We run live-fire training for air defence crews, and we're tired of renting targets we can't repair. I want our own jet-powered target drone, reusable, at 60 a year. It goes off our existing catapult: two 16 mm cross pins about 1.54 m apart, with 25 mm bare at each end for the jaws. The shuttle pulls on both pins at 10 g and is rated for 220 kg. The airframe has to be good for 220 m/s, 6 g sustained and 9 g briefly, and I want 45 minutes in the air. There's no runway. It comes down on open scrub and should fly again after a check.

It carries 15 kg of smoke and flares as two 7.5 kg kits, each on four M4 screws at 300 by 80 mm, with 28 V. It also takes our 110 mm radar lens, the transponder and the miss-distance scorer. The body travels in a van with 4.7 m of floor and 1.2 m between the wheel arches, and two people rig it in the field. Range safety insists that we can stop the engine and bring it down on command even if the autopilot is dead or one battery is lost. Sales also want a stand to show an empty one on, looking as if it's flying.

Aim for $90,000 each with bought equipment, and anything we throw away on a flight must be cheap. The builder is a sheet-metal and plastics shop. They can't laminate composites, and their tumbler won't take big panels, so those edges get deburred by hand.

## Design

I start with the loads, because the catapult fixes the largest. At 220 kg and 10 g the launch is 220 × 10 × 9.81 = 21.6 kN, shared by two pins. A 9 g turn needs 19.4 kN of lift. Dynamic pressure at 220 m/s is 29.6 kPa at sea level. Empty, the aircraft weighs 105 kg. With 15 kg of payload and a full tank of about 87 kg, or 109 litres of kerosene, it comes to 207 kg.

**A body that holds the fuel and fits the van**

A round fuselage 350 mm across inside would hold that fuel in 1.13 m, so volume doesn't rule out a tube with a tail. The tail does. It adds surfaces and at least one more servo, and it is the first thing to hit the ground. I choose a tailless body that widens from an oval nose into a flat centre section, with two swept outer panels, fixed tip fins and one elevon a side for both pitch and roll.

The span is about 3.36 m, so the wings must come off. A folding joint would put a hinge in the main bending path. Instead each wing has a 7075 tongue, 29.4 by 49.4 mm, that slides into a 40 by 60 mm box across the body and takes two M10 bolts. If the outer panels carry half the lift, each takes 4.9 kN about 0.5 m out from the root. At the centre line the lever is 1 m, so the 7075 box, with a section modulus of 13,600 mm³, would see 360 MPa if the frames bonded to it took nothing. It yields at about 500. The rear pin and the connector float by 0.7 mm, so only the tongue places the wing fore and aft.

The engine could hang under the belly, but the belly meets the catapult and the scrub. It goes in a hump on the back, with the inlet above the skin. The thrust line is 78 mm above the chord plane, and 780 N there gives 61 N·m nose-down, which the elevons trim.

**Skins without laminate**

Plastic skins all over would avoid metal dies, but polycarbonate has about a thirtieth of aluminium's shear stiffness, so the wing would need skins over 30 mm thick. Sheet wrapped round frames needs no dies either, but it can't follow a body curved both ways. So the stressed skins are pressed from 5052 sheet: 1.5 mm on the body, 1.2 mm on the wings, 0.8 mm on the fins and 0.6 mm on the elevons. The dies are the price. I estimate about $1.5 million for all tooling, or $5,000 an aircraft over five years at 60 a year.

The price aim settles the inside. Frames, ribs, spars and keel are flat plates cut by laser, and most frames and ribs are then pocketed to a 1.5 mm web. None of them needs a die. Tongues and elevon skins serve both sides.

The nose is 4 mm polycarbonate on plywood formers, because the radar lens and five aerials sit inside it and metal would blind them. The parachute cover is lost on every flight, so it is formed plastic on plywood bows.

**Launch, fuel and fire**

Each launch pin sits in a steel lug, and two bushes pass the lug's push into a 20 mm thick 7075 keel. The keel is three bars joined end to end, running from the parachute bay to the tail. One pin sees 10.8 kN over two shear planes of 201 mm², or 27 MPa. The keel is the tighter part: about 230 MPa at the front lug's screws with both pins pulling. A single pin taking everything would bring it close to yield, so I rate the launch on both.

The tank is rotationally moulded polyethylene, held at two waists by lined cradles and bows. A weighted pick-up on a hose feeds an air trap, so a hard turn doesn't starve the pump. The engine hose wears a fire sleeve.

Two bands clamp the engine into saddles between two rails. The rear frame surrounds the hot end, so the engine wears a 12 mm silica blanket that leaves about 13 mm of air inside that frame. A stainless firewall closes the bay, and the jet draws cooling air through it into a double-walled tailpipe.

**Elevons**

Each elevon is about 0.158 m² with a mean chord of 0.15 m. Taking a hinge-moment coefficient of 0.01 a degree, it needs about 7 N·m a degree at 220 m/s. The servo gives 30 N·m rated and 45 peak. A 42 mm arm driving a 60 mm horn makes that 42 and 63 N·m after a little friction, so rated torque holds 6° at top speed and the full 20° up to about 120 m/s. That suits a fast aircraft, which needs little travel when fast.

Flutter is the harder limit. Without balance weights the drive must be 3 kN·m a radian at the elevon, with no free play. That is why arm, horn and hinge arms are 8 mm plate and the arm is bedded on its square. I estimate the linkage at 3.9 kN·m a radian, so the servo must hold at least 6.4 at its own shaft. The bought unit's stiffness and gear play are unknown.

**Coming down**

Gliding in at 120 kg on 4 m² of surface means touching down at about 25 m/s, and scrub at that speed would tear off fins that reach 105 mm below the wing. So it uses a parachute, and lands on two polyethylene skids. Two bridle legs run to posts on the spar box and one to an eye in the keel, to bring it down level.

A hook holds the cover shut. Its beak is an arc about its pivot, so the cover's pull doesn't turn it. At 220 m/s I take 1.1 kN of suction on the cover, half of it on the hook. Friction then needs nearly 3 N·m, against the servo's 1 rated and 2.7 peak. The hook opens within its rating only below about 120 m/s, so the engine stops first and the parachute follows. With the autopilot dead it may dive and never slow, so the latch needs a drive rated at 6 N·m, double my estimate of the friction, and a stouter pin to the hook. A drive that strong is too big for the present housing, and the 6 V supply gives only 18 W, so housing, pin and supply have to be worked out with it. The canopy's opening load at 220 m/s is over three times that at 120, so a drogue must slow the aircraft first, and its own pull on legs, posts and eye has to be worked out.

A termination receiver with its own aerial works the fuel valve and the latch without the autopilot. The valve shuts when dead. Either 12 Ah pack feeds that circuit, and the aircraft draws about 8 A, or 6 Ah in 45 minutes. The looms run down both flanks through grommets and unplug at the wing roots.

**Building and reaching it**

Keel, frames and spar box are bonded into the belly skin, then the looms, tank and parachute tub go in. The fore deck is bonded on. The aft deck takes 68 M4 screws, because the tank must come out: cowl, bridle, deck, feed hose and two bows come off, and it lifts clear. Wings, nose and hatches go on last.

The stand is welded 30 mm square tube that holds the aircraft by its lugs, banked 20° and 7° nose down. It is narrow. Some 45 kg on the low wing tip would upset it. Wider feet alone wouldn't cure that, because the twist of a visitor's weight there would overload the screws of the 20 mm wide lugs, and props under the body's sides would spoil the look of flight. So the stand comes with twelve bought steel crowd barriers, each 2.5 m long and 1.1 m high, linked into a closed square round the whole aircraft. The square is 7.5 m wide and the aircraft on its stand 4.3 m long, which leaves 1.6 m at nose and tail and 2.1 m at the wing tips, too far to reach by leaning over.

**Against the brief**

The model below still lacks the stronger latch drive and pin, the lip guard and the drogue, which hold up any flight, the left kit's 28 V socket, which holds up use of that kit, the trolley, which holds up rigging, and the barriers, which hold up showing it.

- Catapult: pins met, at 16 mm, 1.54 m apart and (70 − 20) / 2 = 25 mm bare. 10 g met in pins and keel with both pins pulling. It isn't shown for the tank, whose 87 kg of fuel pushes aft with 8.5 kN, partly on two foam pads against a 1.5 mm frame web: tank wall, pads and web have to be worked out. 220 kg not shown: about 207 kg with a full tank leaves 13 kg for the missing drive, guard and drogue, to be worked out and then confirmed on the scales.
- 6 g and 9 g: met for single loads, at up to 360 MPa in the spar box. Its bolt holes see about 340 MPa on the net section at 9 g, and their fatigue has to be worked out for the flights you expect.
- 220 m/s: to be tested. A ground vibration test must settle the servo's stiffness and play first. The thrust also allows a drag area of only 0.026 m² at that speed, so level speed may fall short. Drag and thrust at speed must be calculated, and you need to say whether 220 m/s is wanted in level flight, which may take a larger engine.
- 45 minutes: to be tested. It allows 116 kg of fuel an hour, which I expect to be close to full-thrust burn. The engine maker's figures must settle that first.
- Van: met, at 4.19 m long and 1.00 m wide with the wings off.
- Two people: not met by hand. Each wing goes on with two bolts, but the body still weighs nearly 80 kg, or 40 kg each where 25 is the usual guide. It needs a trolley that lifts it onto the catapult, with lift and wheels worked out from the catapult's height and the ground beside it, and then a trial.
- Payload, lens, transponder and scorer: mountings met. The kits' 28 V is not: the only socket is on the right, and the packs give 25.9 V nominal. The left kit needs a socket too, and I need the voltage range the kits accept. The kits ride under the tail, where they offset a nose-heavy balance that still needs trimming in flight.
- Stop on command: met for the engine. Not met for the parachute, which needs the speed to fall first. It is to be tested with the stronger drive and the drogue.
- Landing and reuse: not met until the parachute bay's lip is guarded, and then to be tested by drops. I estimate 9.5 kN of opening shock on the front leg, above its eye's 900 kg working rating and so into its reserve. Such rings break at no less than four times their rating, here 35 kN, so the eye can stay. That leg may also bend the lip at the bay's rear edge, which needs a rounded guard braced to the tank frame. With the canopy straight behind, the leg turns about 38° over the lip and presses on it with 2 × 9.5 × sin 19°, or 6.2 kN. The frame's 1.5 mm web isn't sized for that, so guard, braces and frame have to be worked out together, for the drogue's pull as well. Both skids lie on the centre line, so it also rolls a few degrees onto a fin's foot, which must be sized for that.
- Stand: met, for an empty aircraft inside its barriers. It isn't safe to show without them.
- $90,000: not costed, nor is the cover lost on each flight. Both need quotes before release. Flat laser-cut structure, shared parts and the plastic cover serve it. Skin dies and hand deburring work against it.

design.py (build123d, millimetres) builds the pieces and their assembly, and ends with product, the parts list, where each made piece names the folder of its shop programs. Its other words: bodies: what moves as one, the first standing still; joins: how the copies of a body hold; joints: a tree, each at 0 in the pose drawn; loops: pins that close a linkage; followers: pushed along until they touch; springs: their two ends; cables: drawn only; order: each copy with the way it comes from, and how far; show: about six seconds of the product at work; yearly: how many are made in a year; spec: the ratings, loads, sizes and flows of such a product; drives: what moves each axis; tools: tool points with their payload; balances: it walks, flies, swims or balances; harnesses: wires and cables with their ends, holds and runs, cut to length. Part 1 of 5:

FILE: design.py
"""Jet target drone on its display stand.

The aircraft is laid out with X aft from the nose tip, Y to the right wing and Z up from the chord plane; POSE sets it on the stand.
"""

import math
from bisect import bisect
from functools import cache, partial

from build123d import *


TOP, BOTTOM = 1, -1
RIGHT, LEFT = 1, -1
BOTH = (1, -1)
SEATED = (Align.CENTER, Align.CENTER, Align.MIN)
HUNG = (Align.CENTER, Align.CENTER, Align.MAX)

# Spars and fittings are sized for 220 kg at launch, a catapult of 10 g, and turns of 6 g sustained and 9 g briefly
# The skins are sized for 220 m/s: the wing's box has a torsional stiffness of 45 kN m2 at half span, and the elevons keep nine tenths of their effect
# The elevons are light closed boxes without balance weights: a drive of 3 kN m a radian, with no free play, holds their flutter above 300 m/s

# Attitude on the stand
PITCH, BANK, NOSE_HEIGHT = 7, 20, 660

# Body: x, half width, back, belly, and the part of each height that runs out to the chine
BODY_ROWS = [
    (0, 0, 0, 0, 0, 0),
    (100, 64, 41, 48, 41, 48),
    (400, 122, 101, 86, 101, 86),
    (950, 162, 167, 116, 150, 114),
    (1700, 228, 205, 162, 117, 110),
    (2400, 368, 192, 190, 71, 76),
    (2850, 447, 160, 182, 61, 62),
    (3100, 507, 134, 163, 57, 56),
    (3350, 620, 108, 136, 56, 55),
    (3600, 735, 80, 102, 43, 42),
    (3830, 835, 44, 56, 22, 22),
    (4020, 915, 1, 1, 1, 1),
]
SPINE_WIDTH = 260  # the raised middle fades into the wing over this half width
NOSE_END, TRAILING_EDGE, ROOT_Y = 960, 4020, 500
WALL, WING_WALL, FIN_WALL, ELEVON_WALL, COWL_WALL = 1.5, 1.2, 0.8, 0.6, 1.2
RADOME_WALL = 4  # the nose passes the aerials' waves and the hatches carry no flight loads, so both are formed in plastic
BOND, PLAY, SEAM = 0.1, 0.2, 1  # glue line; play in a slot; gap round a hatch
ROLLED_FIT = 1.1  # a slot for plate as rolled is this much wider than the plate, and filled with epoxy
JOINT_GAP = 0.18  # glue line between the rims of two shells
SKIRT = 20  # a skin's pattern runs on this far under the parting plane
RIB_T, FRAME_T, PANEL_T = 9, 12, 6
WEB, FLANGE, STIFFENER, POCKET_R = 1.5, 2, 3, 7  # what the pockets leave

# Hatches: x and half width along the edge
NOSE_HATCH = [(318, 62), (758, 96)]
DECK_HATCH = [(1030, 112), (1756, 125)]
CHUTE_HATCH = [(1756, 125), (2250, 125)]
COVER_EDGE = [CHUTE_HATCH[0], (CHUTE_HATCH[1][0] - 2, CHUTE_HATCH[1][1])]  # room to tip at the rear end
HATCH_CORNER = 12
LAND_IN, LAND_OUT, LAND_SIDE, LAND_WALL = 24, 18, 45, 3
LAND_DEPTH, SILL_DEPTH, BAND_DEPTH = RADOME_WALL + BOND + LAND_WALL, RADOME_WALL + BOND + WALL, 2 * WALL + BOND  # to the back of a land: plastic under plastic, metal under plastic, metal under metal
NOSE_HATCH_SCREWS = [(331, 50), (531, 66), (745, 82)]
DECK_HATCH_SCREWS = [(1066, 101), (1400, 107), (1720, 112)]
BAND, NOSE_SCREW_X, NOSE_SCREW_TURNS = (922, 998), 940, (-0.75, -0.25, 0.25, 0.75)
JOGGLE = 10  # the joint band steps in over this length to take the thicker nose
CLEAR = {2: 2.4, 3: 3.4, 4: 4.5, 5: 5.5, 6: 6.6, 8: 9, 10: 10.5}  # clearance holes by thread
SINK = 9.2  # for ISO 10642 M4
NUT_HOLE, NUT_BARREL, NUT_FLANGE = 6.1, (6, 1.3), (11, 3)  # bonded anchor nut M4
WIDE_NUT_FLANGE = 22  # spreads the loads of cowl and payload into the skin

# Frames, by their front faces
LENS_X, LENS_D, LENS_SEAT = 225, 110, 38
NOSE_FRAME_X, RING_FRAME_X, BAY_FRAME_X, TANK_FRAME_X = 782, 1000, 1750, 2320
CRADLE_XS, CRADLE_T, CRADLE_OUT, BOW_FOOT = (2550, 3020), 10, 28, (14, 8)  # a cradle ends this far outside its cable hole
DECK_JOINT, DECK_LAP = TANK_FRAME_X - 8, 26
BOX_X, BOX_W, BOX_H, BOX_WALL = 3376, 40, 60, 5
SPAR_FRAME_XS = (BOX_X - BOX_W / 2 - FRAME_T, BOX_X + BOX_W / 2)
ENGINE_FRAME_XS = (3540, 3890)
FRAME_REACH, FRAME_TAB = ROOT_Y - FRAME_T, 8.5
KEEL_Y, FLOOR_Z, TUB_Z = 60, -70, -125
CHINE_RUN, CHINE_ZS, CHINE_LAP = (RING_FRAME_X, 3014), (-18, 38), 34  # a strap backs the seam of belly and decks: its ends, its edges' heights and its width in plan
GROMMET = (22, 18, 27, 1.5)  # hole, bore, flange and its thickness
CABLE_HOLES = {"nose": (0, 55), "ring": (0, 50), "bay": (160, -35), "latch": (60, 70), "tank": (290, -24), "front cradle": (346, 0), "rear cradle": (408, 0),
               "spar": (275, -47), "socket": (185, -52), "engine": (75, -18)}
DRAINS, DRAIN_D = [(x, y) for x in (2500, 2580, 3416, 3560) for y in (-18, 18)], 6  # at the low end of each bay that holds fuel

# The aft deck is screwed on, and lifts off for the tank to come out; its screws
CHINE_SCREW_XS, CHINE_SCREW_IN = range(2345, 3000, 59), 18
FRAME_SCREW_YS = {TANK_FRAME_X: (30, 140, 210, 280), CRADLE_XS[0]: (50, 220), CRADLE_XS[1]: (50, 260), **dict.fromkeys(SPAR_FRAME_XS + ENGINE_FRAME_XS, (290, 400))}
RIB_SCREW_XS, DECK_TAP = (3230, 3335, 3450, 3570, 3680, 3800), (10.5, 12)  # depth of thread and of hole

# Outer wing
TIP_Y, ROOT_LEAD, SWEEP, ROOT_GAP = 1655, 3100, 25, 0.4
ROOT_FOIL, TIP_FOIL, FIN_FOIL = (0.085, 0.11, 0.1), (0.125, 0.11, 0.1), (0.125, 0.09, 0.085)  # fullness of nose, middle and tail
BLUNT, ELEVON_BLUNT = FIN_WALL + BOND, ELEVON_WALL + BOND  # half the thickness of a trailing edge
SPAR_SWEEP, SPAR_T, SPAR_RUN, CRANK_Y = 18, 12, (4, 1186), 514
TONGUE_W, TONGUE_H, TONGUE_END, TONGUE_LEG = 29.4, 49.4, 295, 232  # a cast shim takes up what the extruded bore leaves
TONGUE_EDGE = 1.5  # clears the bore's corners and leads in
SPAR_BOLTS, WING_BOLT_YS, NUT_PLATE = (22, 48, 188, 214), (315, 385), (100, 26, 10)
ROOT_PLUG_X, ROOT_PIN_X, ROOT_PIN_D = 3490, 3720, 10
ROOT_FLOAT = 0.7  # of pin and connector each way, so that only the tongue places the wing fore and aft
NOSE_STRIP_W = 10  # backs the seam of a leading edge

# Elevons: u aft of the hinge line, v along it from the root
HINGE_X, HINGE_SWEEP, ELEVON_RUN, ELEVON_TRAVEL = 3810, 6, (45, 1090), 20
COVE = (11, 7.5)  # the wing's skin ends this far ahead of the hinge
HINGE_D, LUG_T, HINGE_GAP, MID_HINGE = 5, 4, 1.5, 578
LEVER_T = 8  # horn, servo arm and hinge arms, whose stiffness keeps the elevon from fluttering
HINGE_VS = (ELEVON_RUN[0] - HINGE_GAP - LEVER_T / 2, MID_HINGE, ELEVON_RUN[1] + HINGE_GAP + LEVER_T / 2)
HORN_V = MID_HINGE - HINGE_GAP - LEVER_T
ELEVON_RIB_VS = (ELEVON_RUN[0] + LUG_T / 2, HORN_V, ELEVON_RUN[1] - LUG_T / 2)
ELEVON_RIB_TS = (LUG_T, LEVER_T, LUG_T)  # the middle rib is the horn
RIB_SIDES = (-1, 1, 1)  # the side of each hinge arm that its rib lies on
RIB_VS = [v + side * (LEVER_T + RIB_T) / 2 for v, side in zip(HINGE_VS, RIB_SIDES)]
SERVO_RIB_V, REAR_SPAR_U, HINGE_ARM_H, HINGE_ARM_FOOT, HINGE_ARM_SCREWS = 385, -29, 11, 15, (-48, -108)
BUSH = (7, 10, 1)  # outside, flange and its thickness
HORN, ARM, HORN_R, HUB_R, NOTCH_U = 60, 42, 7, 13, 14  # the elevon turns 0.7 times as far as its servo
HORN_ROOT, HORN_FILLET = 22, 3
SERVO_U, SERVO, SERVO_SHAFT_IN, SHAFT_D, SHAFT_SQUARE = -175, (90, 130, 30), 20, 16, 11
ROD_V = HORN_V - LEVER_T / 2 - 5
ARM_V = ROD_V - 5 - LEVER_T / 2
SERVO_FACE = ARM_V - LEVER_T / 2 - 3
SERVO_HOLES = [(u, v) for u in (-58, 8) for v in (-22, -120)]  # from the shaft and the servo's face
SERVO_PLATE_T = 6
SERVO_BAY_MIDDLE, SERVO_BAY, LEVER_SLOT = (-193, 488), (130, 180), LEVER_T + 3
SERVO_COVER = [middle - side * size / 2 for middle, size in zip(SERVO_BAY_MIDDLE, SERVO_BAY) for side in BOTH]
STRIP = (30, 170, 3)
ELEVON_SPAR_U = 16  # the spar closes the elevon's torsion box

# Fins
FIN_TOP, FIN_FOOT, FIN_APEX, FIN_SWEEPS, FIN_ROUND = 425, -105, 3512, (53, 64), 20
FIN_TRAIL, FIN_RAKE, FIN_CORNER = 4120, 25, 22
FIN_SPAR_X, FIN_SPAR_SWEEP, FIN_SPAR_T = 3790, 40, 10
FIN_TONGUE, FIN_RIB_Y = 20, 1400  # the spar turns inboard and runs through three ribs

# Inlet duct: x, half width, half height, height of its middle. Cowl: x, half width, crown
ENGINE_Z = 78
DUCT_ROWS = [(3190, 123, 61, 196), (3280, 119, 63, 187), (3370, 102, 66, 156), (3460, 80, 68, 106), (3530, 69, 68, 81), (3570, 68, 68, ENGINE_Z)]
COWL_ROWS = [(3290, 150, 262), (3450, 151, 252), (3700, 152, 225), (3900, 149, 198), (4020, 140, 182), (4100, 122, 169), (4150, 100, 156)]
COWL_FLANGE, COWL_SCREW_Y, COWL_SCREW_XS = 196, 185, (3320, 3580, 3840)
DUCT_GAP = 0.5  # the duct lifts out of its saddles with the cowl
LIP_END, CHEEK_X, COOLING_SLOT = 3289, 3291, 70  # air for the engine bay enters under the inlet, over this half width
WELL_X, WELL_Y = 3305, 138  # opening in the deck under the cowl
WELL_NOSE = 66  # half width of the well over the tank's lid, under the inlet

# Engine and tailpipe
ENGINE_X, ENGINE_R, ENGINE_LENGTH = 3571, 100, 410
CLAMP_XS, CLAMP_W, CLAMP_T, CLAMP_GAP, CLAMP_BEND = (3690, 3818), 20, 1.5, 1, 3
EAR_BLOCK = (30, 10)  # round-edged flat bar, welded under each ear of a band
RAIL_Y, RAIL_T, RAIL_H, RAIL_TOP, RAIL_BOLT_ZS, SADDLE_BOLT_ZS = 120, 15, 58, 62, (18, 50), (14, 29)
FIREWALL_T, FIREWALL_HOLE, FIREWALL_GAP, STAY_L = 1, 180, 3, 90  # the ejector draws the bay's air through the hole, along the blanket
HOT_END, BLANKET_T, BLANKET_END = [(92, 296), (72, 302), (68, 335), (47, ENGINE_LENGTH)], 12, 376  # radius and station of turbine casing and nozzle
HOT_FRAME_R = 95
CARRIER_X = ENGINE_FRAME_XS[1] + FRAME_T + FIREWALL_T + STAY_L
PIPE_T, RING_T, INNER_PIPE_R, OUTER_PIPE_R, BELL = 0.6, 1.5, 52, 60, (68, 28)
PIPE_END = 4190

# Fuel system: the tank's rows are x, half width and depth of its floor
TANK_ROWS = [(2344, 273, 136), (2700, 350, 121), (3000, 374, 108), (3180, 332, 102), (3326, 250, 98)]
TANK_DEPTH, TANK_WALL, TANK_CORNER, TANK_BLEND = 17, 4, 14, 8
TANK_WAIST = (17, 12, 66)  # depth of the waist at each cradle, and half the length of its seat and of the whole
LINER, LINER_ROOM = 10, 7  # foam between tank and cradle, as cut and as squeezed
TANK_FLUTE = (88, 30, 8)  # place, radius and depth of the two flutes that stiffen the front wall
LID_X, LID_SEAT, LID_RECESS = 3255, 68, 70  # the lid's flange is welded to a flat in a recess of this radius
LID_D, LID_T, LID_PCD, LID_HOLE, LID_BORE, LID_FLANGE = 124, 4, 106, 88, 80, 12
GASKET, GASKET_ROOM = 2, 1.6
AIR_TRAP, CLUNK, CLUNK_AT = (76, 140), (30, 46), (2680, 0)
FILLER_AT, VENT_AT, PORT_HOLE = (3180, -45), (2440, 45), 25  # each has a hole in the belly under it
BOSS_D, BOSS_H, BOSS_HOLE, BOSS_THREAD = 36, 8, 24, 16
FILLER_D, FILLER_L, VENT_TAIL = 22, 30, 54
FUEL_PIPE, PIPE_SEAT, VENT_PIPE = (8, 1), 3, 288  # the vent runs from the tank's roof out through the belly
FUEL_THREAD, FUEL_STUD, UNION_L, ELBOW = 10, 11, 24, (10, 22)  # an elbow's nut stands this high and reaches this far
TANK_PAD = (250, 150)
REAR_PAD, REAR_PAD_Z = (120, 150), -12  # one stands on the web in each middle pocket of the spar frame
SHELF_Z, SHELF_W, FUEL_LINE_X = -78, 280, 3505

# Recovery system
TUB, TUB_X, TUB_WALL, TUB_DRAFT, TUB_CORNER = (390, 184, 150), 2018, 2.5, 4, 25
TUB_STRIP = (330, 8, 1)  # rubber between the tub and each longeron takes up their unlike growth
TUB_SEAT_Z = TUB_Z - TUB_STRIP[2] - BOND
PACK = (370, 176, 250)
LATCH_X, LATCH_Z, LATCH_TRAVEL = BAY_FRAME_X + RIB_T + 28, 135, 60
LATCH_T, LATCH_CHEEKS, LATCH_LEG, LATCH_RUN = 3, (-22, 18), 46, (-44, 22)
HOOK_REACH, HOOK_TAIL, RING_BAR, RING_SET = 32, 15, 7, 3
LATCH_SCREWS = [(y, z) for y in (-11.5, 5) for z in (12, -34)]
HOBBY_HOLES = [(x, y) for x in (-34.85, 14.65) for y in (-5, 5)]  # standard servo case
SWITCH_AT, SWITCH_PITCH = (9.6, -HOOK_TAIL - 2.5), 9.5
COVER_ARM_Y, COVER_ARM_H, COVER_TOE, COVER_TIP, COVER_LIFT = 55, 14, 10, 55, 250  # the toes come free once the cover has tipped
BOW_XS, BOW_Y, BOW_Z = (LATCH_X + LUG_T / 2, 2170), 92, 172
BRIDLE = [(2220, 86), (2600, 98), (2930, 110), (3100, 126), (3200, 162), (3290, 213), (BOX_X, 242)]  # the straps' line on the back
BRIDLE_W, BRIDLE_T = 22, 2.5
POST_D, POST_H, POST_EDGE, POST_SLOT, POST_PIN, POST_PIN_Z, POST_TAP = 38, 67, 2, (23, 22), 10, 55, (23, 29)  # a clevis: the strap's eye swings on its pin
EYE_X, EYE_HOLE = 1870, 25  # in the keel bar, for the front leg that keeps the aircraft level
EYE_STUD, EYE_TAP = (10, 15), (18, 23)  # thread and its length; depth of thread and of hole in the bar
EYE_BUSH, EYE_HEAD, EYE_RING, EYE_RING_Z = (24, 22), (17, 7), (22, 5), 33
GROUND_SOCKET, PAYLOAD_SOCKET = (3727, -312), (3727, 312)

# Equipment: length, width and height of the bought units
TRAY_X, TRAY, TRAY_LIP, BEARER_Z, MOUNT = 585, (350, 116, 2), 12, -56, 15
MOUNT_SPOTS = [(TRAY_X + x, y) for x in (-162, 162) for y in (-40, 40)]
TRAY_Z = BEARER_Z + PANEL_T + MOUNT
AUTOPILOT, RADIO, TRANSPONDER, SCORER = (70, 90, 40), (70, 50, 24), (70, 46, 22), (60, 56, 30)
TRAY_UNITS = [(AUTOPILOT, 685), (RADIO, 600), (TRANSPONDER, 540), (SCORER, 475)]
CONTROLLER, PUMP, VALVE, FILTER, MASTER, TERMINATOR = (110, 50, 26), (70, 36, 40), (36, 30, 50), (50, 28, 34), (46, 46, 34), (70, 50, 26)
FOOT_T, FOOT_OUT = 3, 8  # each unit has a foot with a screw at both ends
BATTERY, BATTERY_X, BATTERY_Y, BATTERY_Z = (190, 72, 72), 3474, 235, -28  # the packs lie behind the spar box, where they balance the nose
STRAP_PITCH, STRAP_W, STRAP_T, STRAP_FOOT = 136, 25, 2, 24
STRAP_PAD, PAD_ROOM = (25, 60, 3), 2  # foam, squeezed by a third
STOP, STOP_HOLE_PITCH = (20, 40), 20
FLOOR_W, FLOOR_RUN = 220, (1200, 1736)
BOARD_X, BOARD, BOARD_HOLES, BOARD_LIFT = 1520, (190, 110, 1.6), [(x, y) for x in (-89, 0, 89) for y in (-49, 49)], 10
BOARD_CORNER, BOARD_SOCKETS = 3, {"J1": (14, 30), "J2": (81, -22), "J3": (81, 24), "J4": (-83, -28), "J5": (-24, 45), "J6": (-83, 6)}
TERMINATOR_X = 1340
AERIAL_X, AERIAL_SPOTS = 852, [(70, BOTTOM), (-70, BOTTOM), (-135, TOP)]  # radio, transponder and termination receiver, all in the radome
MASTER_AT, MASTER_BUSH, MASTER_SEAT = (1440, 170), (22, 11), 0.9  # low on the right flank, well ahead of the inlet; a 22.5 mm panel hole of IEC 60947-5-1
PITOT_X, PITOT_MAST, PITOT_TUBE, PITOT_PITCH, PITOT_HOLE, AIR_PITCH = 866, 30, (8, 120), 44, 16, 8  # under the nose

# Launch lugs, skids and payload points
LUG_XS, LUG, LUG_SCREW, LUG_BOLTS = (2252, 3790), (120, 20, 32), 22, (20, 46)
LAUNCH_PIN, LAUNCH_PIN_AT = (16, 70), (-24, -19)  # the shuttle's jaws hold its ends down, are open to the front, and pass on both sides of the skids
LUG_BUSH, LUG_COLLAR, LUG_BORE_DEPTH = (14, 7), (18, 6), 8  # spigots take the launch in shear; the collar keeps the screw's load off the skin
SKID_XS, SKID, SKID_SCREW = (1925, 2790), (520, 25, 48), 150
LAP, LAP_Z, LAP_SCREW_XS, KEEL_TOP, KEEL_UNDER_SPAR = (2266, 2332), -166, (2282, 2306), -150, -106  # the keel runs unbroken from the bay frame to the tail
KEEL_BARS = [  # x and z along the top ahead of the lug, and the top behind it
    ([(BAY_FRAME_X, -137), (EYE_X - 35, -137), (EYE_X - 15, TUB_Z), (EYE_X + 15, TUB_Z), (EYE_X + 35, -137)], [(LAP[0], KEEL_TOP), (LAP[0], LAP_Z), (LAP[1], LAP_Z)]),
    ([(ENGINE_FRAME_XS[0], -90), (ENGINE_FRAME_XS[0] + 14, -90)], [(CLAMP_XS[1] + 12, -34), (ENGINE_FRAME_XS[1] - 4, -26), (ENGINE_FRAME_XS[1] + 10, -26)]),
]
LUG_SEAT_HS, LUG_SEAT_R = (43, 43, 30, 45), 11  # height of the keel at each lug's aft and forward screw; the engine leaves least room over the aftmost
SKID_BAR_TOP, HALVING_ZS = [(2640, KEEL_TOP), (2830, -143), (3040, -129), (3338, KEEL_UNDER_SPAR), (3414, KEEL_UNDER_SPAR)], (-170, -149)
PAYLOAD_AT, PAYLOAD_HOLES = (3720, 410), (300, 80)  # smoke and flare kit rides at the tail, where it balances the nose

# Stand: x aft of the nose tip along the floor
TUBE, TUBE_WALL, STAND_Y = 30, 3, 42
FRONT_FOOT_X, FRONT_FOOT = 2565, 590
REAR_FOOT_X, REAR_FOOT, OUTRIGGER, OUTRIGGER_TURN = 3255, 580, 410, 45
SPINE_END, PROP_X, PROP_LEAN, REAR_POST_X = 3510, 3480, 8, 3293
HEAD_PLATE, HEAD_CHEEK = (130, 110, 6), (120, 24, 6)


# ---------------------------------------------------------------- skin lines

def tan(degrees):
    return math.tan(math.radians(degrees))


def polar(radius, degrees):
    return radius * math.cos(math.radians(degrees)), radius * math.sin(math.radians(degrees))


def steps(start, end, count):
    return [start + (end - start) * k / count for k in range(count + 1)]


def faired(rows):
    """A batten through each column of the rows, as a function of the first column."""
    xs, columns = [row[0] for row in rows], []
    h = [b - a for a, b in zip(xs, xs[1:])]
    for ys in list(zip(*rows))[1:]:
        bend = [0.0] * len(xs)
        for _ in range(40):
            for i in range(1, len(h)):
                kink = (ys[i + 1] - ys[i]) / h[i] - (ys[i] - ys[i - 1]) / h[i - 1]
                bend[i] = (6 * kink - h[i - 1] * bend[i - 1] - h[i] * bend[i + 1]) / (2 * (h[i - 1] + h[i]))
        columns.append((ys, bend))

    def row_at(x):
        i = min(max(bisect(xs, x) - 1, 0), len(h) - 1)
        b = (x - xs[i]) / h[i]
        a = 1 - b
        return [a * ys[i] + b * ys[i + 1] + ((a ** 3 - a) * m[i] + (b ** 3 - b) * m[i + 1]) * h[i] ** 2 / 6 for ys, m in columns]

    return cache(row_at)


class Skin:
    """A surface in two halves. point(s, a, side) lies at station s on the axis `along`; a runs from -1 to 1 across the half; the halves part along the axis `up`."""

    def __init__(self, point, along, up, count=28, damping=1):
        self.point, self.along, self.up, self.across, self.count, self.damping = point, along, up, 3 - along - up, count, damping

    def cross(self, s, a, side):
        p = self.point(s, a, side)
        u = [q - r for q, r in zip(self.point(s + 1e-4, a, side), p)]
        v = [q - r for q, r in zip(self.point(s, a + 1e-6, side), p)]
        return u[1] * v[2] - u[2] * v[1], u[2] * v[0] - u[0] * v[2], u[0] * v[1] - u[1] * v[0]

    def normal(self, s, a, side):
        n = self.cross(s, a, side)
        outward = math.copysign(1, self.cross(s, 0, side)[self.up] * side) / math.hypot(*n)
        return [outward * q for q in n]

    def under(self, s, a, side, depth):
        """The point of station s that lies so deep under the surface."""
        t, p = s, list(self.point(s, a, side))
        for _ in range(6 * self.damping ** 2 if depth else 0):
            p = [q - depth * n for q, n in zip(self.point(t, a, side), self.normal(t, a, side))]
            t += (s - p[self.along]) / self.damping
            t = max(t, 1e-3) if self.along == 0 else t
            if abs(s - p[self.along]) < 1e-3:
                break
        p[self.along] = s
        return p

    def find(self, s, across, side, depth=0):
        low, high = -1, 1
        for _ in range(22):
            a = (low + high) / 2
            low, high = (a, high) if self.under(s, a, side, depth)[self.across] < across else (low, a)
        return a

    def height(self, s, across, side=TOP, depth=0):
        return self.under(s, self.find(s, across, side, depth), side, depth)[self.up]

    def spot(self, s, across, side=TOP):
        """A place on the surface, with z pointing out of it."""
        a = self.find(s, across, side)
        out = Vector(self.normal(s, a, side))
        return Location(Plane(self.point(s, a, side), x_dir=Vector(1, 0, 0) - out * out.X, z_dir=out))

    def half(self, stations, side, depth=0, skirt=0):
        """All that lies deeper than depth in one half; a skirt carries it on past the parting plane. With a depth for each station it runs straight between them."""
        wires, stepped = [], isinstance(depth, list)
        for s, deep in zip(stations, depth if stepped else [depth] * len(stations)):
            points = [self.under(s, a, side, deep) for a in steps(-1, 1, self.count)]
            corners = []
            for end, way in ((points[-1], 1), (points[0], -1)):
                if abs(end[self.up]) < 0.05:
                    end[self.up] = -0.05 * side if skirt else 0
                corner = list(end)
                corner[self.up], corner[self.across] = -side * skirt, end[self.across] + way * skirt * tan(4)
                corners += [corner] if math.dist(corner, end) > 0.01 else []
            rim = [Vector(p) for p in (points[-1], *corners, points[0])]
            curve = Edge.make_spline([Vector(p) for p in points], parameters=list(range(len(points))))
            wires.append(Wire([curve, *(Edge.make_line(a, b) for a, b in zip(rim, rim[1:]))]))
        return Solid.make_loft(wires, ruled=stepped or len(wires) == 2)


body_row = faired([(math.sqrt(row[0]), *row[1:]) for row in BODY_ROWS])
duct_row, cowl_row, tank_row, bridle_row = faired(DUCT_ROWS), faired(COWL_ROWS), faired(TANK_ROWS), faired(BRIDLE)


def body_height(x, y, side=TOP):
    return body_point(x, math.asin(y / body_row(math.sqrt(x))[0]) * 2 / math.pi, side)[2]


def body_point(x, a, side):
    width, back, belly, back_edge, belly_edge = body_row(math.sqrt(x))
    crown, edge = (back, back_edge) if side == TOP else (belly, belly_edge)
    y = width * math.sin(a * math.pi / 2)
    return x, y, side * math.cos(a * math.pi / 2) * (edge + (crown - edge) * math.exp(-(y / SPINE_WIDTH) ** 2))


def chine_point(x, a, side):
    """The body's flank by its height."""
    low, high = CHINE_ZS
    z, width = (low + high) / 2 + a * ((high - low) / 2 + 6), body_row(math.sqrt(x))[0]
    turn = 0.8
    for _ in range(12):
        full = abs(body_point(x, turn, TOP if z > 0 else BOTTOM)[2]) / math.cos(turn * math.pi / 2)
        turn = min(math.acos(abs(z) / full) * 2 / math.pi, 1 - 1e-9)
    return x, side * width * math.sin(turn * math.pi / 2), z


def aerofoil(lead, trail, shape, a):
    """x and half thickness of a symmetric section."""
    root = (a + 1) / 2
    u, chord = root ** 2, trail - lead
    return lead + chord * u, chord * root * (1 - u) * (shape[0] * (1 - u) ** 2 + 2 * shape[1] * u * (1 - u) + shape[2] * u ** 2) + BLUNT * u


def wing_point(y, a, side):
    root = aerofoil(ROOT_LEAD, TRAILING_EDGE, ROOT_FOIL, a)
    tip = aerofoil(ROOT_LEAD + (TIP_Y - ROOT_Y) * tan(SWEEP), TRAILING_EDGE, TIP_FOIL, a)
    x, z = (p + (q - p) * (y - ROOT_Y) / (TIP_Y - ROOT_Y) for p, q in zip(root, tip))
    return x, y, side * z


def fin_point(z, a, side):
    upper, lower = map(tan, FIN_SWEEPS)
    lead = FIN_APEX + (upper - lower) / 2 * z + (upper + lower) / 2 * math.hypot(z, FIN_ROUND) + FIN_CORNER * math.exp((z - FIN_TOP) / FIN_CORNER)
    x, y = aerofoil(lead, FIN_TRAIL + z * tan(FIN_RAKE), FIN_FOIL, a)
    return x, side * y, z


def duct_point(x, a, side):
    width, height, middle = duct_row(x)
    return x, side * width * math.cos(a * math.pi / 2), middle + height * math.sin(a * math.pi / 2)


def cowl_point(x, a, side):
    width, crown = cowl_row(x)
    y = a * (COWL_FLANGE + 14)
    foot = body_height(x, y) + BOND + COWL_WALL
    return x, y, foot + (crown - foot) * math.exp(-0.5 * (y / width) ** 2 - 1.2 * (y / width) ** 10)


def tank_point(x, a, side, waist=0):
    width, floor = tank_row(x)
    y = (width - 2 * waist) * math.sin(a * math.pi / 2)
    height = abs(body_height(x, y, side)) - TANK_DEPTH - waist
    if side == BOTTOM:
        height = (height ** -10 + floor ** -10) ** -0.1  # flattened over the keel
    fullness = sum(math.sin(a * math.pi / 2) ** k for k in range(0, 14, 2))
    return x, y, side * height * math.cos(a * math.pi / 2) * math.sqrt(fullness)


HULL, WING, FIN = Skin(body_point, 0, 2), Skin(wing_point, 1, 2), Skin(fin_point, 2, 1, 22)
DUCT, COWL, TANK = Skin(duct_point, 0, 1, 20, 2), Skin(cowl_point, 0, 2, 110, 3), Skin(tank_point, 0, 2, 24)
WAIST, CHINE = Skin(partial(tank_point, waist=TANK_WAIST[0]), 0, 2, 24), Skin(chine_point, 0, 1, 20)
COWL_STATIONS = range(COWL_ROWS[0][0], COWL_ROWS[-1][0] + 1, 20)
DUCT_STATIONS = range(DUCT_ROWS[0][0] - 10, DUCT_ROWS[-1][0] + 11, 10)
FIN_STATIONS = range(FIN_FOOT - 10, FIN_TOP + 11, 10)


@cache
def hull(start, end, side, depth=0, skirt=0):
    if start == 0:
        return HULL.half([depth + s * s for s in steps(0.4, math.sqrt(end - depth), 22)], side, depth, skirt)
    return HULL.half(steps(start, end, max(round((end - start) / 90), 4)), side, depth, skirt)


def hull_room(start, end, side, depth):
    return hull(max(start - SKIRT, 0), min(end + SKIRT, TRAILING_EDGE + SKIRT / 2), side, depth, SKIRT)


@cache
def hull_skin(start, end, side, outside=0, inside=WALL):
    """The layer of the body between two depths."""
    return hull(start, end, side, outside) - hull_room(start, end, side, inside)


def band_room(side, wall, past=SKIRT):
    """What lies so deep under the outside of the nose's joint band."""
    stations = (BAND[0] - past, NOSE_END, NOSE_END + JOGGLE, BAND[1] + past)
    return HULL.half(stations, side, [skin + BOND + wall for skin in (RADOME_WALL, RADOME_WALL, WALL, WALL)], past)


def chine_room(side, depth, past=SKIRT):
    return CHINE.half(steps(CHINE_RUN[0] - past, CHINE_RUN[1] + past, 24), side, depth, past)


def wing_room(side, depth=WING_WALL):
    return WING.half([ROOT_Y - SKIRT, TIP_Y + SKIRT], side, depth, SKIRT)


@cache
def wing_skin(side):
    return WING.half([ROOT_Y + ROOT_GAP, TIP_Y], side) - wing_room(side)


def fin_room(side, depth=FIN_WALL):
    return FIN.half(FIN_STATIONS, side, depth, SKIRT)


def duct_room(side, depth=COWL_WALL):
    return DUCT.half(DUCT_STATIONS, side, depth, SKIRT)


def lip_room(side, gap=BOND):
    return DUCT.half(steps(DUCT_ROWS[0][0] - SKIRT, LIP_END + SKIRT, 7), side, -gap, SKIRT)


def cowl_room(depth=COWL_WALL):
    return COWL.half([COWL_STATIONS[0] - SKIRT, *COWL_STATIONS, COWL_STATIONS[-1] + SKIRT], TOP, depth, 2 * SKIRT)


def tank_section(skin, x, depth):
    halves = []
    for side in BOTH:
        flank = Vector(x, side * skin.under(x, 1, TOP, depth)[1], 0)
        points = [flank, *(Vector(skin.under(x, a, side, depth)) for a in steps(side, -side, 24)[1:-1]), Vector(x, -flank.Y, 0)]
        upright = Vector(0, 0, side * (points[1] - flank).length)
        halves.append(Edge.make_spline(points, tangents=[upright, -upright], parameters=list(range(25)), scale=False))
    return Wire(halves)


@cache
def tank_body(depth):
    """Three barrels, with a waist between each two."""
    middles, (seat, reach) = [x + CRADLE_T / 2 for x in CRADLE_XS], (half + depth / 4 for half in TANK_WAIST[1:])
    ends = [TANK_ROWS[0][0] + depth, *(x - side * reach for x in middles for side in BOTH), TANK_ROWS[-1][0] - depth]
    barrels = [Solid.make_loft([tank_section(TANK, x, depth) for x in steps(front, rear, 4)]) for front, rear in zip(ends[::2], ends[1::2])]
    stations = ((TANK, -reach), (WAIST, -seat), (WAIST, seat), (TANK, reach))
    waists = [Solid.make_loft([tank_section(skin, x + off, depth) for skin, off in stations], ruled=True) for x in middles]
    tank = barrels[0].fuse(*barrels[1:], *waists, glue=True).solid()
    tank = tank.fillet(TANK_CORNER - depth, [edge for face in tank.faces().filter_by(GeomType.PLANE) for edge in face.edges()])
    y, radius, sink = TANK_FLUTE
    flutes = [Solid.make_cylinder(radius + depth, 500, Plane((TANK_ROWS[0][0] + sink - radius, side * y, -250), x_dir=(-1, 0, 0))) for side in BOTH]
    hollows = [*flutes, lid_recess(depth).solid()]
    shaped = (tank - hollows).solid()
    return shaped.fillet(TANK_BLEND - depth, new_edges(tank, *hollows, combined=shaped))


def lid_recess(grow):
    with BuildPart(mode=Mode.PRIVATE) as recess:
        with BuildSketch(Plane.XY.offset(LID_SEAT - grow)):
            SlotCenterPoint((LID_X + LID_RECESS, 0), (LID_X, 0), 2 * (LID_RECESS + grow))
        extrude(amount=LID_RECESS, taper=-5)
        fillet(recess.edges().group_by(Axis.Z)[0], 6 + grow)
    return recess.part


# ---------------------------------------------------------------- places

ACROSS = Location(Plane.YZ)  # a flat piece stands as a frame
UPRIGHT = Location(Plane.XZ)  # a flat piece stands as a rib
FORWARD = Rot(0, -90, 0)  # z toward the nose
AFT = Rot(0, 90, 0)
OUTBOARD = Rot(-90, 0, 0)  # z along +y
DOWN = FLIP = Rot(180, 0, 0)
HINGE = Pos(HINGE_X, ROOT_Y) * Rot(0, 0, -HINGE_SWEEP)
SPAR = Pos(BOX_X + TONGUE_W / 2, CRANK_Y) * Rot(0, 0, -SPAR_SWEEP)
FIN_SPAR = Pos(FIN_SPAR_X, 0, 0) * Rot(0, FIN_SPAR_SWEEP, 0) * ACROSS
ATTITUDE = Pos(0, 0, NOSE_HEIGHT) * Rot(0, -PITCH, 0) * Rot(BANK, 0, 0)
GROUND = Rot(0, 0, 90) * Pos(-FRONT_FOOT_X, 0, 0)
POSE = GROUND * ATTITUDE


def sunk(place, depth):
    return place * Pos(0, 0, -depth)


def twin(place, flat=False):
    """The same place on the other side, for a piece that is symmetric about its own XZ plane, or if flat about its XY plane."""
    plane = Plane(place)
    origin, x_dir, z_dir = (Vector(v.X, -v.Y, v.Z) for v in (plane.origin, plane.x_dir, plane.z_dir))
    return Location(Plane(origin, x_dir=x_dir, z_dir=-z_dir if flat else z_dir))


def paired(*places, flat=False):
    """Those on the right, then those on the left."""
    return [*places, *(twin(place, flat) for place in places)]


def framed(x, thick):
    return Pos(x + thick / 2, 0, 0) * ACROSS


def ribbed(v, u=0, z=0):
    return HINGE * Pos(u, v, z) * UPRIGHT


def wing_height(frame, u, v, depth=WING_WALL + BOND):
    point = (frame * Pos(u, v)).position
    return WING.height(point.Y, point.X, TOP, depth)


def wing_spot(u, v):
    point = (HINGE * Pos(u, v)).position
    return WING.spot(point.Y, point.X, BOTTOM)


def belly_place(x):
    """On the belly's middle line, with x along it and z into the body."""
    return HULL.spot(x, 0, BOTTOM) * FLIP


def both(name):
    y, z = CABLE_HOLES[name]
    return [(y, z), (-y, z)]


def strip_place(u):
    """Under the edge of the servo opening: y along the span, z into the wing."""
    a, b = (sunk(wing_spot(u, v), WING_WALL + BOND) for v in SERVO_COVER[2:])
    along = (b.position - a.position).normalized()
    inward = -(Plane(a).z_dir + Plane(b).z_dir)
    x_dir = along.cross(inward).normalized()
    return Location(Plane((a.position + b.position) / 2, x_dir=x_dir, z_dir=x_dir.cross(along)))


NOSE_HATCH_SPOTS = [HULL.spot(x, side * y) for x, y in NOSE_HATCH_SCREWS for side in BOTH]
DECK_HATCH_SPOTS = [HULL.spot(x, side * y) for x, y in DECK_HATCH_SCREWS for side in BOTH]
NOSE_SPOTS = {side: [HULL.spot(NOSE_SCREW_X, body_point(NOSE_SCREW_X, a, side)[1], side) for a in NOSE_SCREW_TURNS] for side in BOTH}
COWL_SPOTS = [HULL.spot(x, side * COWL_SCREW_Y) for x in COWL_SCREW_XS for side in BOTH]
CHINE_SPOTS = paired(*(HULL.spot(x, body_row(math.sqrt(x))[0] - CHINE_SCREW_IN) for x in CHINE_SCREW_XS))
FRAME_SPOTS = {x: paired(*(HULL.spot(x + (CRADLE_T if x in CRADLE_XS else FRAME_T) / 2, y) for y in ys)) for x, ys in FRAME_SCREW_YS.items()}
BODY_RIB = Pos(0, ROOT_Y - FRAME_T / 2) * UPRIGHT
RIB_SPOTS = [HULL.spot(x, BODY_RIB.position.Y) for x in RIB_SCREW_XS]
DECK_SCREWS = [*CHINE_SPOTS, *(spot for spots in FRAME_SPOTS.values() for spot in spots), *paired(*RIB_SPOTS)]
COWL_TOP_SPOTS = [sunk(spot, -BOND - COWL_WALL) for spot in COWL_SPOTS]
PAYLOAD_SPOTS = paired(*(HULL.spot(PAYLOAD_AT[0] + a * PAYLOAD_HOLES[0] / 2, PAYLOAD_AT[1] + b * PAYLOAD_HOLES[1] / 2, BOTTOM) for a in BOTH for b in BOTH))
SOCKET_SPOT, SOCKET_HOLE = HULL.spot(*GROUND_SOCKET), 22
PAYLOAD_SOCKET_SPOT, MASTER_SPOT, PITOT_SPOT = (HULL.spot(*at, BOTTOM) for at in (PAYLOAD_SOCKET, MASTER_AT, (PITOT_X, 0)))
PITOT_SPOTS = [PITOT_SPOT * Pos(side * PITOT_PITCH / 2, 0) for side in BOTH]
POST_SPOTS = [Pos(BOX_X, side * BRIDLE[-1][1]) for side in BOTH]
POSTS = paired(Pos(*BRIDLE[-1], BOX_H / 2) * Rot(0, 0, math.degrees(math.atan(BRIDLE[-1][1] - bridle_row(BOX_X - 1)[0]))))
FILLER_SPOT, VENT_SPOT = BOSS_SPOTS = [TANK.spot(*at, BOTTOM) for at in (FILLER_AT, VENT_AT)]
PORT_SPOTS = [sunk(spot, body_height(*at, BOTTOM) - spot.position.Z) for spot, at in zip(BOSS_SPOTS, (FILLER_AT, VENT_AT))]
LID_PLACE, LID_BOLTS = Pos(LID_X, 0, LID_SEAT), [polar(LID_PCD / 2, 22.5 + 45 * k) for k in range(8)]
ACCESS_SPOTS, ACCESS_D = [Pos(BOX_X, side * y, body_height(BOX_X, y, BOTTOM)) * DOWN for side in BOTH for y in WING_BOLT_YS], 19
LUG_SPOTS = [belly_place(x) * Pos(LAUNCH_PIN_AT[0] + side * LUG_SCREW, 0) * DOWN for x in LUG_XS for side in BOTH]
SKID_SPOTS = [HULL.spot(x + k * SKID_SCREW, 0, BOTTOM) for x in SKID_XS for k in (-1, 0, 1)]
STRIP_PLACES = [strip_place(SERVO_COVER[0]), strip_place(SERVO_COVER[1]) * Rot(0, 0, 180)]
STRIP_HOLES = [(9, -52), (9, 52)]
COVER_SPOTS = [place * Pos(x, y, -WING_WALL - BOND) * DOWN for place in STRIP_PLACES for x, y in STRIP_HOLES]
SERVO_COVER_PLACE = wing_spot(*SERVO_BAY_MIDDLE) * Rot(0, 0, HINGE_SWEEP)
SERVO_COVER_HOLES = [SERVO_COVER_PLACE.inverse() * spot for spot in COVER_SPOTS]
TUB_HOLE = Pos(EYE_X - TUB_X, 0) * DOWN
SHELF_UNITS = {"controller": (CONTROLLER, 3442, 0), "filter": (FILTER, FUEL_LINE_X, -83), "pump": (PUMP, FUEL_LINE_X, 7), "valve": (VALVE, FUEL_LINE_X, 90)}


def feet(size):
    return [(side * (size[0] / 2 + FOOT_OUT), 0) for side in BOTH]


def crosswise(x, y, z):
    """A unit that stands with its length across the aircraft."""
    return Pos(x, y, z) * Rot(0, 0, 90)


TRAY_HOLES = [(x, y) for size, x in TRAY_UNITS for y, _ in feet(size)]
SHELF_HOLES = [at for size, x, y in SHELF_UNITS.values() for at in ([(x, y + out) for out, _ in feet(size)] if size == CONTROLLER else [(x + out, y) for out, _ in feet(size[1:])])]
STRAP_HOLE_Y, STOP_OUT = BATTERY[1] / 2 + STRAP_T + STRAP_FOOT - 9, (BATTERY[0] + STOP[0] + PLAY) / 2
STRAP_HOLES = [(end * STRAP_PITCH / 2, side * STRAP_HOLE_Y) for end in BOTH for side in BOTH]
STOP_HOLES = [(end * STOP_OUT, side * STOP_HOLE_PITCH / 2) for end in BOTH for side in BOTH]
FLOOR_HOLES = [(TERMINATOR_X, out) for out, _ in feet(TERMINATOR)]


# ---------------------------------------------------------------- skins

def parting(plane=Plane.XY):
    """The glue line between two half shells."""
    return plane * Solid.make_box(2 * FIN_TRAIL, 2 * FIN_TRAIL, JOINT_GAP).moved(Pos(-FIN_TRAIL / 2, -FIN_TRAIL, -JOINT_GAP / 2))


def hatch_plan(edge, grow=0):
    with BuildSketch() as plan:
        (front, narrow), (rear, wide) = edge[0], edge[-1]
        right = [(front - grow, narrow + grow), *((x, y + grow) for x, y in edge[1:-1]), (rear + grow, wide + grow)]
        Polygon(*((x, -y) for x, y in right), *right[::-1], align=None)
        corners = plan.vertices().group_by(Axis.X)
        fillet(corners[0] + corners[-1], HATCH_CORNER + max(grow, -SEAM))
    return plan.sketch


def hatch_prism(edge, grow=0):
    return Solid.extrude(hatch_plan(edge, grow).face(), (0, 0, 300))


def land_box(edge):
    """Front, rear and half width of the land under an opening."""
    return edge[0][0] - LAND_OUT, edge[-1][0] + LAND_OUT, edge[-1][1] + LAND_SIDE


def make_nose_upper_shell():
    with BuildPart() as shell:
        add(hull_skin(0, NOSE_END - SEAM, TOP, 0, RADOME_WALL))
        add(parting(), mode=Mode.SUBTRACT)
        add(hatch_prism(NOSE_HATCH), mode=Mode.SUBTRACT)
        with Locations(*NOSE_SPOTS[TOP]):
            CounterSinkHole(CLEAR[4] / 2, SINK / 2, 8, 90)
    return shell.part


def make_nose_lower_shell():
    with BuildPart() as shell:
        add(hull_skin(0, NOSE_END - SEAM, BOTTOM, 0, RADOME_WALL))
        add(parting(), mode=Mode.SUBTRACT)
        with Locations(*NOSE_SPOTS[BOTTOM]):
            CounterSinkHole(CLEAR[4] / 2, SINK / 2, 8, 90)
        with Locations(PITOT_SPOT):
            Hole(PITOT_HOLE / 2, 8)
        with Locations(*PITOT_SPOTS):
            Hole(NUT_HOLE / 2, 8)
    return shell.part


def joint_band(side):
    with BuildPart() as band:
        add(band_room(side, 0, 0))
        add(band_room(side, WALL), mode=Mode.SUBTRACT)
        add(parting(), mode=Mode.SUBTRACT)
        with Locations(*NOSE_SPOTS[side]):
            Hole(NUT_HOLE / 2, 12)
    return band.part


def make_upper_joint_band():
    return joint_band(TOP)


def make_lower_joint_band():
    return joint_band(BOTTOM)


def make_deck_joint_band():
    with BuildPart() as band:  # both decks lap on it
        add(hull_skin(DECK_JOINT - DECK_LAP, DECK_JOINT + DECK_LAP, TOP, WALL + BOND, BAND_DEPTH))
        Box(3 * TRAILING_EDGE, 2 * round(chine_edge(DECK_JOINT - DECK_LAP) - 2 * SEAM), 900, mode=Mode.INTERSECT)
        with Locations(*FRAME_SPOTS[TANK_FRAME_X]):
            Hole(CLEAR[4] / 2, 6)
    return band.part


def chine_edge(x):
    return body_row(math.sqrt(x))[0] - CHINE_LAP


@cache
def make_right_chine_strap():
    with BuildPart() as strap:
        add(chine_room(RIGHT, WALL + BOND, 0))
        add(chine_room(RIGHT, BAND_DEPTH), mode=Mode.SUBTRACT)
        with Locations((0, 0, CHINE_ZS[0])):
            Box(3 * TRAILING_EDGE, 2 * ROOT_Y, CHINE_ZS[1] - CHINE_ZS[0], align=SEATED, mode=Mode.INTERSECT)
        with BuildSketch():
            with BuildLine():
                edge = Spline(*((x, chine_edge(x)) for x in steps(BAY_FRAME_X, CHINE_RUN[1] + SKIRT, 12)))
                Polyline(edge @ 1, (CHINE_RUN[1] + SKIRT, 0), (BAY_FRAME_X, 0), edge @ 0)
            make_face()
            with Locations((CRADLE_XS[0] + CRADLE_T / 2, CRADLE_ENDS[0] + 2)):
                RectangleRounded(CRADLE_T + 8, CHINE_LAP, 4, align=(Align.CENTER, Align.MAX))  # the tank's bow lifts out here
        extrude(amount=60, both=True, mode=Mode.SUBTRACT)
        with Locations(*CHINE_SPOTS[:len(CHINE_SCREW_XS)]):
            Hole(NUT_HOLE / 2, 6)
    return strap.part


def make_left_chine_strap():
    return mirror(make_right_chine_strap(), Plane.XZ)


def hatch(edge, plan, spots=()):
    with BuildPart() as cover:
        add(hull_skin(edge[0][0] - 10, edge[-1][0] + 10, TOP, 0, RADOME_WALL))
        add(Solid.extrude(plan.face(), (0, 0, 300)), mode=Mode.INTERSECT)
        if spots:
            with Locations(*spots):
                CounterSinkHole(CLEAR[4] / 2, SINK / 2, 8, 90)
    return cover.part


def make_nose_hatch():
    return hatch(NOSE_HATCH, hatch_plan(NOSE_HATCH, -SEAM), NOSE_HATCH_SPOTS)


def make_deck_hatch():
    return hatch(DECK_HATCH, hatch_plan(DECK_HATCH, -SEAM), DECK_HATCH_SPOTS)


def cover_plan():
    """The bridle leaves the bay by two notches in the rear edge."""
    with BuildSketch() as plan:
        add(hatch_plan(COVER_EDGE, -SEAM))
        with Locations(*((BRIDLE[0][0] - 7, side * BRIDLE[0][1]) for side in BOTH)):
            RectangleRounded(60, BRIDLE_W + 6, 4, align=(Align.MIN, Align.CENTER), mode=Mode.SUBTRACT)
    return plan.sketch


def make_parachute_cover():
    return hatch(COVER_EDGE, cover_plan())


DECK_OPENING = DECK_HATCH + CHUTE_HATCH[1:]


def land(opening, windows, spots, outside=RADOME_WALL + BOND, inside=LAND_DEPTH):
    front, rear, half_width = land_box(opening)
    with BuildPart() as frame:
        add(hull_skin(front - 10, rear + 10, TOP, outside, inside))
        with Locations(((front + rear) / 2, 0, round(HULL.height(front, opening[0][1] + LAND_OUT, TOP, LAND_DEPTH)))):
            Box(rear - front, 2 * half_width, 300, align=SEATED, mode=Mode.INTERSECT)
        for plan in windows:
            extrude(plan, 300, dir=(0, 0, 1), mode=Mode.SUBTRACT)
        if spots:
            with Locations(*spots):
                Hole(NUT_HOLE / 2, 12)
    return frame.part


def make_nose_land():
    return land(NOSE_HATCH, [hatch_plan(NOSE_HATCH, -LAND_IN)], NOSE_HATCH_SPOTS)


def deck_land_windows():
    """The parachute's window has two notches that the cover's toes swing out through."""
    with BuildSketch() as window:
        add(hatch_plan(CHUTE_HATCH, -LAND_IN))
        with Locations(*((CHUTE_HATCH[1][0], side * COVER_ARM_Y) for side in BOTH)):
            RectangleRounded(2 * LAND_IN, LUG_T + 6, 2.5, align=(Align.MAX, Align.CENTER))
    return [hatch_plan(DECK_HATCH, -LAND_IN), window.sketch]


def make_deck_land():
    return land(DECK_OPENING, deck_land_windows(), DECK_HATCH_SPOTS, inside=SILL_DEPTH)


DOUBLER_DEPTHS = (WALL + BOND / 2, RADOME_WALL + BOND / 2)


def make_deck_doubler():
    """Leads the deck's load round the opening, and sets the land as deep as the hatches are thick."""
    return land(DECK_OPENING, [hatch_plan(DECK_OPENING)], (), *DOUBLER_DEPTHS)


def make_fore_deck():
    with BuildPart() as deck:  # the back is parted ahead of the tank
        add(hull_skin(NOSE_END, DECK_JOINT - JOINT_GAP, TOP))
        add(parting(), mode=Mode.SUBTRACT)
        add(hatch_prism(DECK_OPENING), mode=Mode.SUBTRACT)
    return deck.part


def aft_deck_openings():
    """The engine well, and a hole for each bridle post."""
    with BuildSketch() as well:
        with Locations((WELL_X, 0)):
            RectangleRounded(TRAILING_EDGE + 30 - WELL_X, 2 * WELL_Y, 20, align=(Align.MIN, Align.CENTER))
        SlotCenterPoint((WELL_X, 0), (LID_X, 0), 2 * WELL_NOSE)
        fillet(well.vertices().sort_by_distance((WELL_X, 0))[:2], 8)
    with BuildSketch() as hole:
        Circle(POST_D / 2 + SEAM)
    return [well.sketch, *(spot * hole.sketch for spot in POST_SPOTS)]

AFT_DECK_HOLES = [(DECK_SCREWS, CLEAR[4]), (COWL_SPOTS, NUT_HOLE), ([SOCKET_SPOT], SOCKET_HOLE)]


def make_aft_deck():
    openings = aft_deck_openings()
    with BuildPart() as deck:
        add(hull_skin(DECK_JOINT, TRAILING_EDGE, TOP))
        Box(3 * TRAILING_EDGE, 2 * ROOT_Y, 900, mode=Mode.INTERSECT)
        add(parting(), mode=Mode.SUBTRACT)
        for opening in openings:
            extrude(opening, 300, both=True, mode=Mode.SUBTRACT)
        for spots, d in AFT_DECK_HOLES:
            with Locations(*spots):
                Hole(d / 2, 5)
    return deck.part


BELLY_HOLES = [(ACCESS_SPOTS, ACCESS_D, 12), (LUG_SPOTS, LUG_COLLAR[0] + 1, 8), (SKID_SPOTS, CLEAR[6], 8), (PAYLOAD_SPOTS, NUT_HOLE, 8), (PORT_SPOTS, PORT_HOLE, 12),
               ([PAYLOAD_SOCKET_SPOT], SOCKET_HOLE, 8), ([MASTER_SPOT], MASTER_BUSH[0] + 0.5, 8), ([HULL.spot(*at, BOTTOM) for at in DRAINS], DRAIN_D, 8)]


def make_belly_shell():
    with BuildPart() as shell:
        add(hull_skin(NOSE_END, TRAILING_EDGE, BOTTOM))
        Box(3 * TRAILING_EDGE, 2 * ROOT_Y, 900, mode=Mode.INTERSECT)
        add(parting(), mode=Mode.SUBTRACT)
        for spots, d, depth in BELLY_HOLES:
            with Locations(*spots):
                Hole(d / 2, depth)
    return shell.part


def make_cowl():
    with BuildPart() as cowl:
        add(COWL.half(COWL_STATIONS, TOP, 0, 1.5 * SKIRT))
        Box(3 * TRAILING_EDGE, 2 * COWL_FLANGE, 400, align=SEATED, mode=Mode.INTERSECT)
        add(cowl_room(), mode=Mode.SUBTRACT)
        with Locations(*COWL_TOP_SPOTS):
            Hole(CLEAR[4] / 2, 8)
    return cowl.part


def duct_half(side):
    with BuildPart() as duct:
        add(DUCT.half(DUCT_STATIONS[1:-1], side))
        add(duct_room(side), mode=Mode.SUBTRACT)
        add(parting(Plane.XZ), mode=Mode.SUBTRACT)
    return duct.part


def make_right_duct_half():
    return duct_half(RIGHT)


def make_left_duct_half():
    return duct_half(LEFT)


def inlet_cowl(side):
    with BuildPart() as lip:
        add(DUCT.half(steps(DUCT_ROWS[0][0] - 2, LIP_END, 6), side, -BOND - COWL_WALL))
        add(lip_room(side), mode=Mode.SUBTRACT)
        add(parting(Plane.XZ), mode=Mode.SUBTRACT)
    return lip.part


def make_right_inlet_cowl():
    return inlet_cowl(RIGHT)


def make_left_inlet_cowl():
    return inlet_cowl(LEFT)


def elevon_bay():
    """What is cut from the wing's skins for the elevon."""
    inboard, outboard = ELEVON_RUN[0] - HINGE_GAP, ELEVON_RUN[1] + HINGE_GAP
    with BuildSketch(Plane(HINGE)) as bay:
        Polygon((-COVE[0], inboard), (225, inboard), (115, outboard), (-COVE[1], outboard), align=None)
        fillet(bay.vertices(), 2.2)
    return bay.sketch


def servo_opening():
    with BuildSketch(Plane(HINGE)) as opening:
        with Locations(SERVO_BAY_MIDDLE):
            RectangleRounded(*SERVO_BAY, HATCH_CORNER)
    return opening.sketch


def servo_cover_plan():
    with BuildSketch() as plan:
        RectangleRounded(SERVO_BAY[0] - 2 * SEAM, SERVO_BAY[1] - 2 * SEAM, HATCH_CORNER - SEAM)
    return plan.sketch


def arm_slot():
    with BuildSketch() as slot:
        with Locations((SERVO_U - SERVO_BAY_MIDDLE[0], SERVO_BAY_MIDDLE[1] - ARM_V)):
            SlotCenterToCenter(52, LEVER_SLOT)
    return slot.sketch


def horn_slot():
    with BuildSketch(Plane(HINGE)) as slot:
        with Locations((0, HORN_V)):
            SlotCenterToCenter(32, LEVER_SLOT)
    return slot.sketch


@cache
def make_right_upper_skin():
    with BuildPart() as skin:
        add(wing_skin(TOP))
        add(parting(), mode=Mode.SUBTRACT)
        extrude(elevon_bay(), 60, both=True, mode=Mode.SUBTRACT)
    return skin.part


@cache
def make_right_lower_skin():
    with BuildPart() as skin:
        add(wing_skin(BOTTOM))
        add(parting(), mode=Mode.SUBTRACT)
        extrude(elevon_bay(), 60, both=True, mode=Mode.SUBTRACT)
        extrude(servo_opening(), -60, mode=Mode.SUBTRACT)
        extrude(horn_slot(), -60, mode=Mode.SUBTRACT)
    return skin.part


@cache
def make_right_servo_cover():
    with BuildPart() as cover:
        add(SERVO_COVER_PLACE.inverse() * wing_skin(BOTTOM))
        extrude(servo_cover_plan(), 20, both=True, mode=Mode.INTERSECT)
        extrude(arm_slot(), 20, both=True, mode=Mode.SUBTRACT)
        with Locations(*SERVO_COVER_HOLES):
            Hole(CLEAR[4] / 2, 6)
    return cover.part


def make_left_upper_skin():
    return mirror(make_right_upper_skin(), Plane.XZ)


def make_left_lower_skin():
    return mirror(make_right_lower_skin(), Plane.XZ)


def make_left_servo_cover():
    return mirror(make_right_servo_cover(), Plane.XZ)


def elevon_size(v):
    """Nose radius and chord."""
    return wing_height(HINGE, 0, v, 0), (TRAILING_EDGE - HINGE_X - polar(v, HINGE_SWEEP)[1]) / polar(1, HINGE_SWEEP)[0]


def elevon_points(v, depth):
    """Nose, middle of the nose arc, shoulder and trailing edge of the upper side."""
    radius, chord = elevon_size(v)
    lean = math.degrees(math.asin((radius - ELEVON_BLUNT) / chord))
    return (depth - radius, 0), polar(radius - depth, 135), polar(radius - depth, 90 - lean), (chord, ELEVON_BLUNT - depth)


def elevon_half(depth, past):
    wires = []
    for v in (ELEVON_RUN[0] - past, ELEVON_RUN[1] + past):
        nose, middle, shoulder, trail = (Vector(u, v, z) for u, z in elevon_points(v, depth))
        nose -= (0, 0, 0.05 if past else 0)
        rim = [shoulder, trail, Vector(trail.X + past * tan(4), v, -past), *([nose - (past * tan(4), 0, past - 0.05)] if past else []), nose]
        wires.append(Wire([Edge.make_three_point_arc(nose, middle, shoulder), *(Edge.make_line(a, b) for a, b in zip(rim, rim[1:]))]))
    return Solid.make_loft(wires, ruled=True)


def hinge_notch():
    with BuildSketch() as notch:
        with Locations((NOTCH_U, (HORN_V + MID_HINGE) / 2 + 0.4)):
            RectangleRounded(40, 2 * LEVER_T + HINGE_GAP + 1.6, 2.2, align=(Align.MAX, Align.CENTER))
    return notch.sketch


@cache
def make_elevon_skin_a():
    with BuildPart() as skin:  # upper on the right, lower on the left
        add(elevon_half(0, 0))
        add(elevon_half(ELEVON_WALL, SKIRT), mode=Mode.SUBTRACT)
        add(parting(), mode=Mode.SUBTRACT)
        extrude(hinge_notch(), 30, both=True, mode=Mode.SUBTRACT)
    return skin.part


def make_elevon_skin_b():
    return mirror(make_elevon_skin_a(), Plane.XY)


@cache
def fin_shell(side):
    with BuildPart() as shell:
        add(FIN.half(FIN_STATIONS[1:-1], side))
        add(fin_room(side), mode=Mode.SUBTRACT)
        add(parting(Plane.XZ), mode=Mode.SUBTRACT)
    return shell.part


@cache
def fin_socket():
    """The opening that the wing tip enters the fin by, in x and z."""
    upper = []
    for a in steps(-1, 0.96, 24):
        y = TIP_Y - FIN.height(0, wing_point(TIP_Y, a, TOP)[0]) - 1
        upper.append(WING.under(y, a, TOP, -BOND)[::2])
    with BuildSketch() as socket:
        with BuildLine():
            side = Spline(*((x, -z) for x, z in upper[:0:-1]), (upper[0][0], 0), *map(tuple, upper[1:]))
            tail = upper[-1][1]
            Line(side @ 1, (TRAILING_EDGE, tail))
            ThreePointArc((TRAILING_EDGE, tail), (TRAILING_EDGE + tail, 0), (TRAILING_EDGE, -tail))
            Line((TRAILING_EDGE, -tail), side @ 0)
        make_face()
    return socket.sketch


def inner_fin_shell(side):
    with BuildPart() as shell:
        add(fin_shell(side))
        extrude(Plane.XZ * fin_socket(), 40, both=True, mode=Mode.SUBTRACT)
    return shell.part


def make_right_fin_outer():
    return fin_shell(RIGHT)


def make_left_fin_outer():
    return fin_shell(LEFT)


def make_right_fin_inner():
    return inner_fin_shell(LEFT)


def make_left_fin_inner():
    return inner_fin_shell(RIGHT)


def make_fuel_tank():
    with BuildPart() as tank:
        add(tank_body(0))
        add(tank_body(TANK_WALL), mode=Mode.SUBTRACT)
        with Locations(*BOSS_SPOTS):
            Hole(BOSS_HOLE / 2, 8)
        with Locations(LID_PLACE):
            Hole(LID_HOLE / 2, 8)
    return tank.part
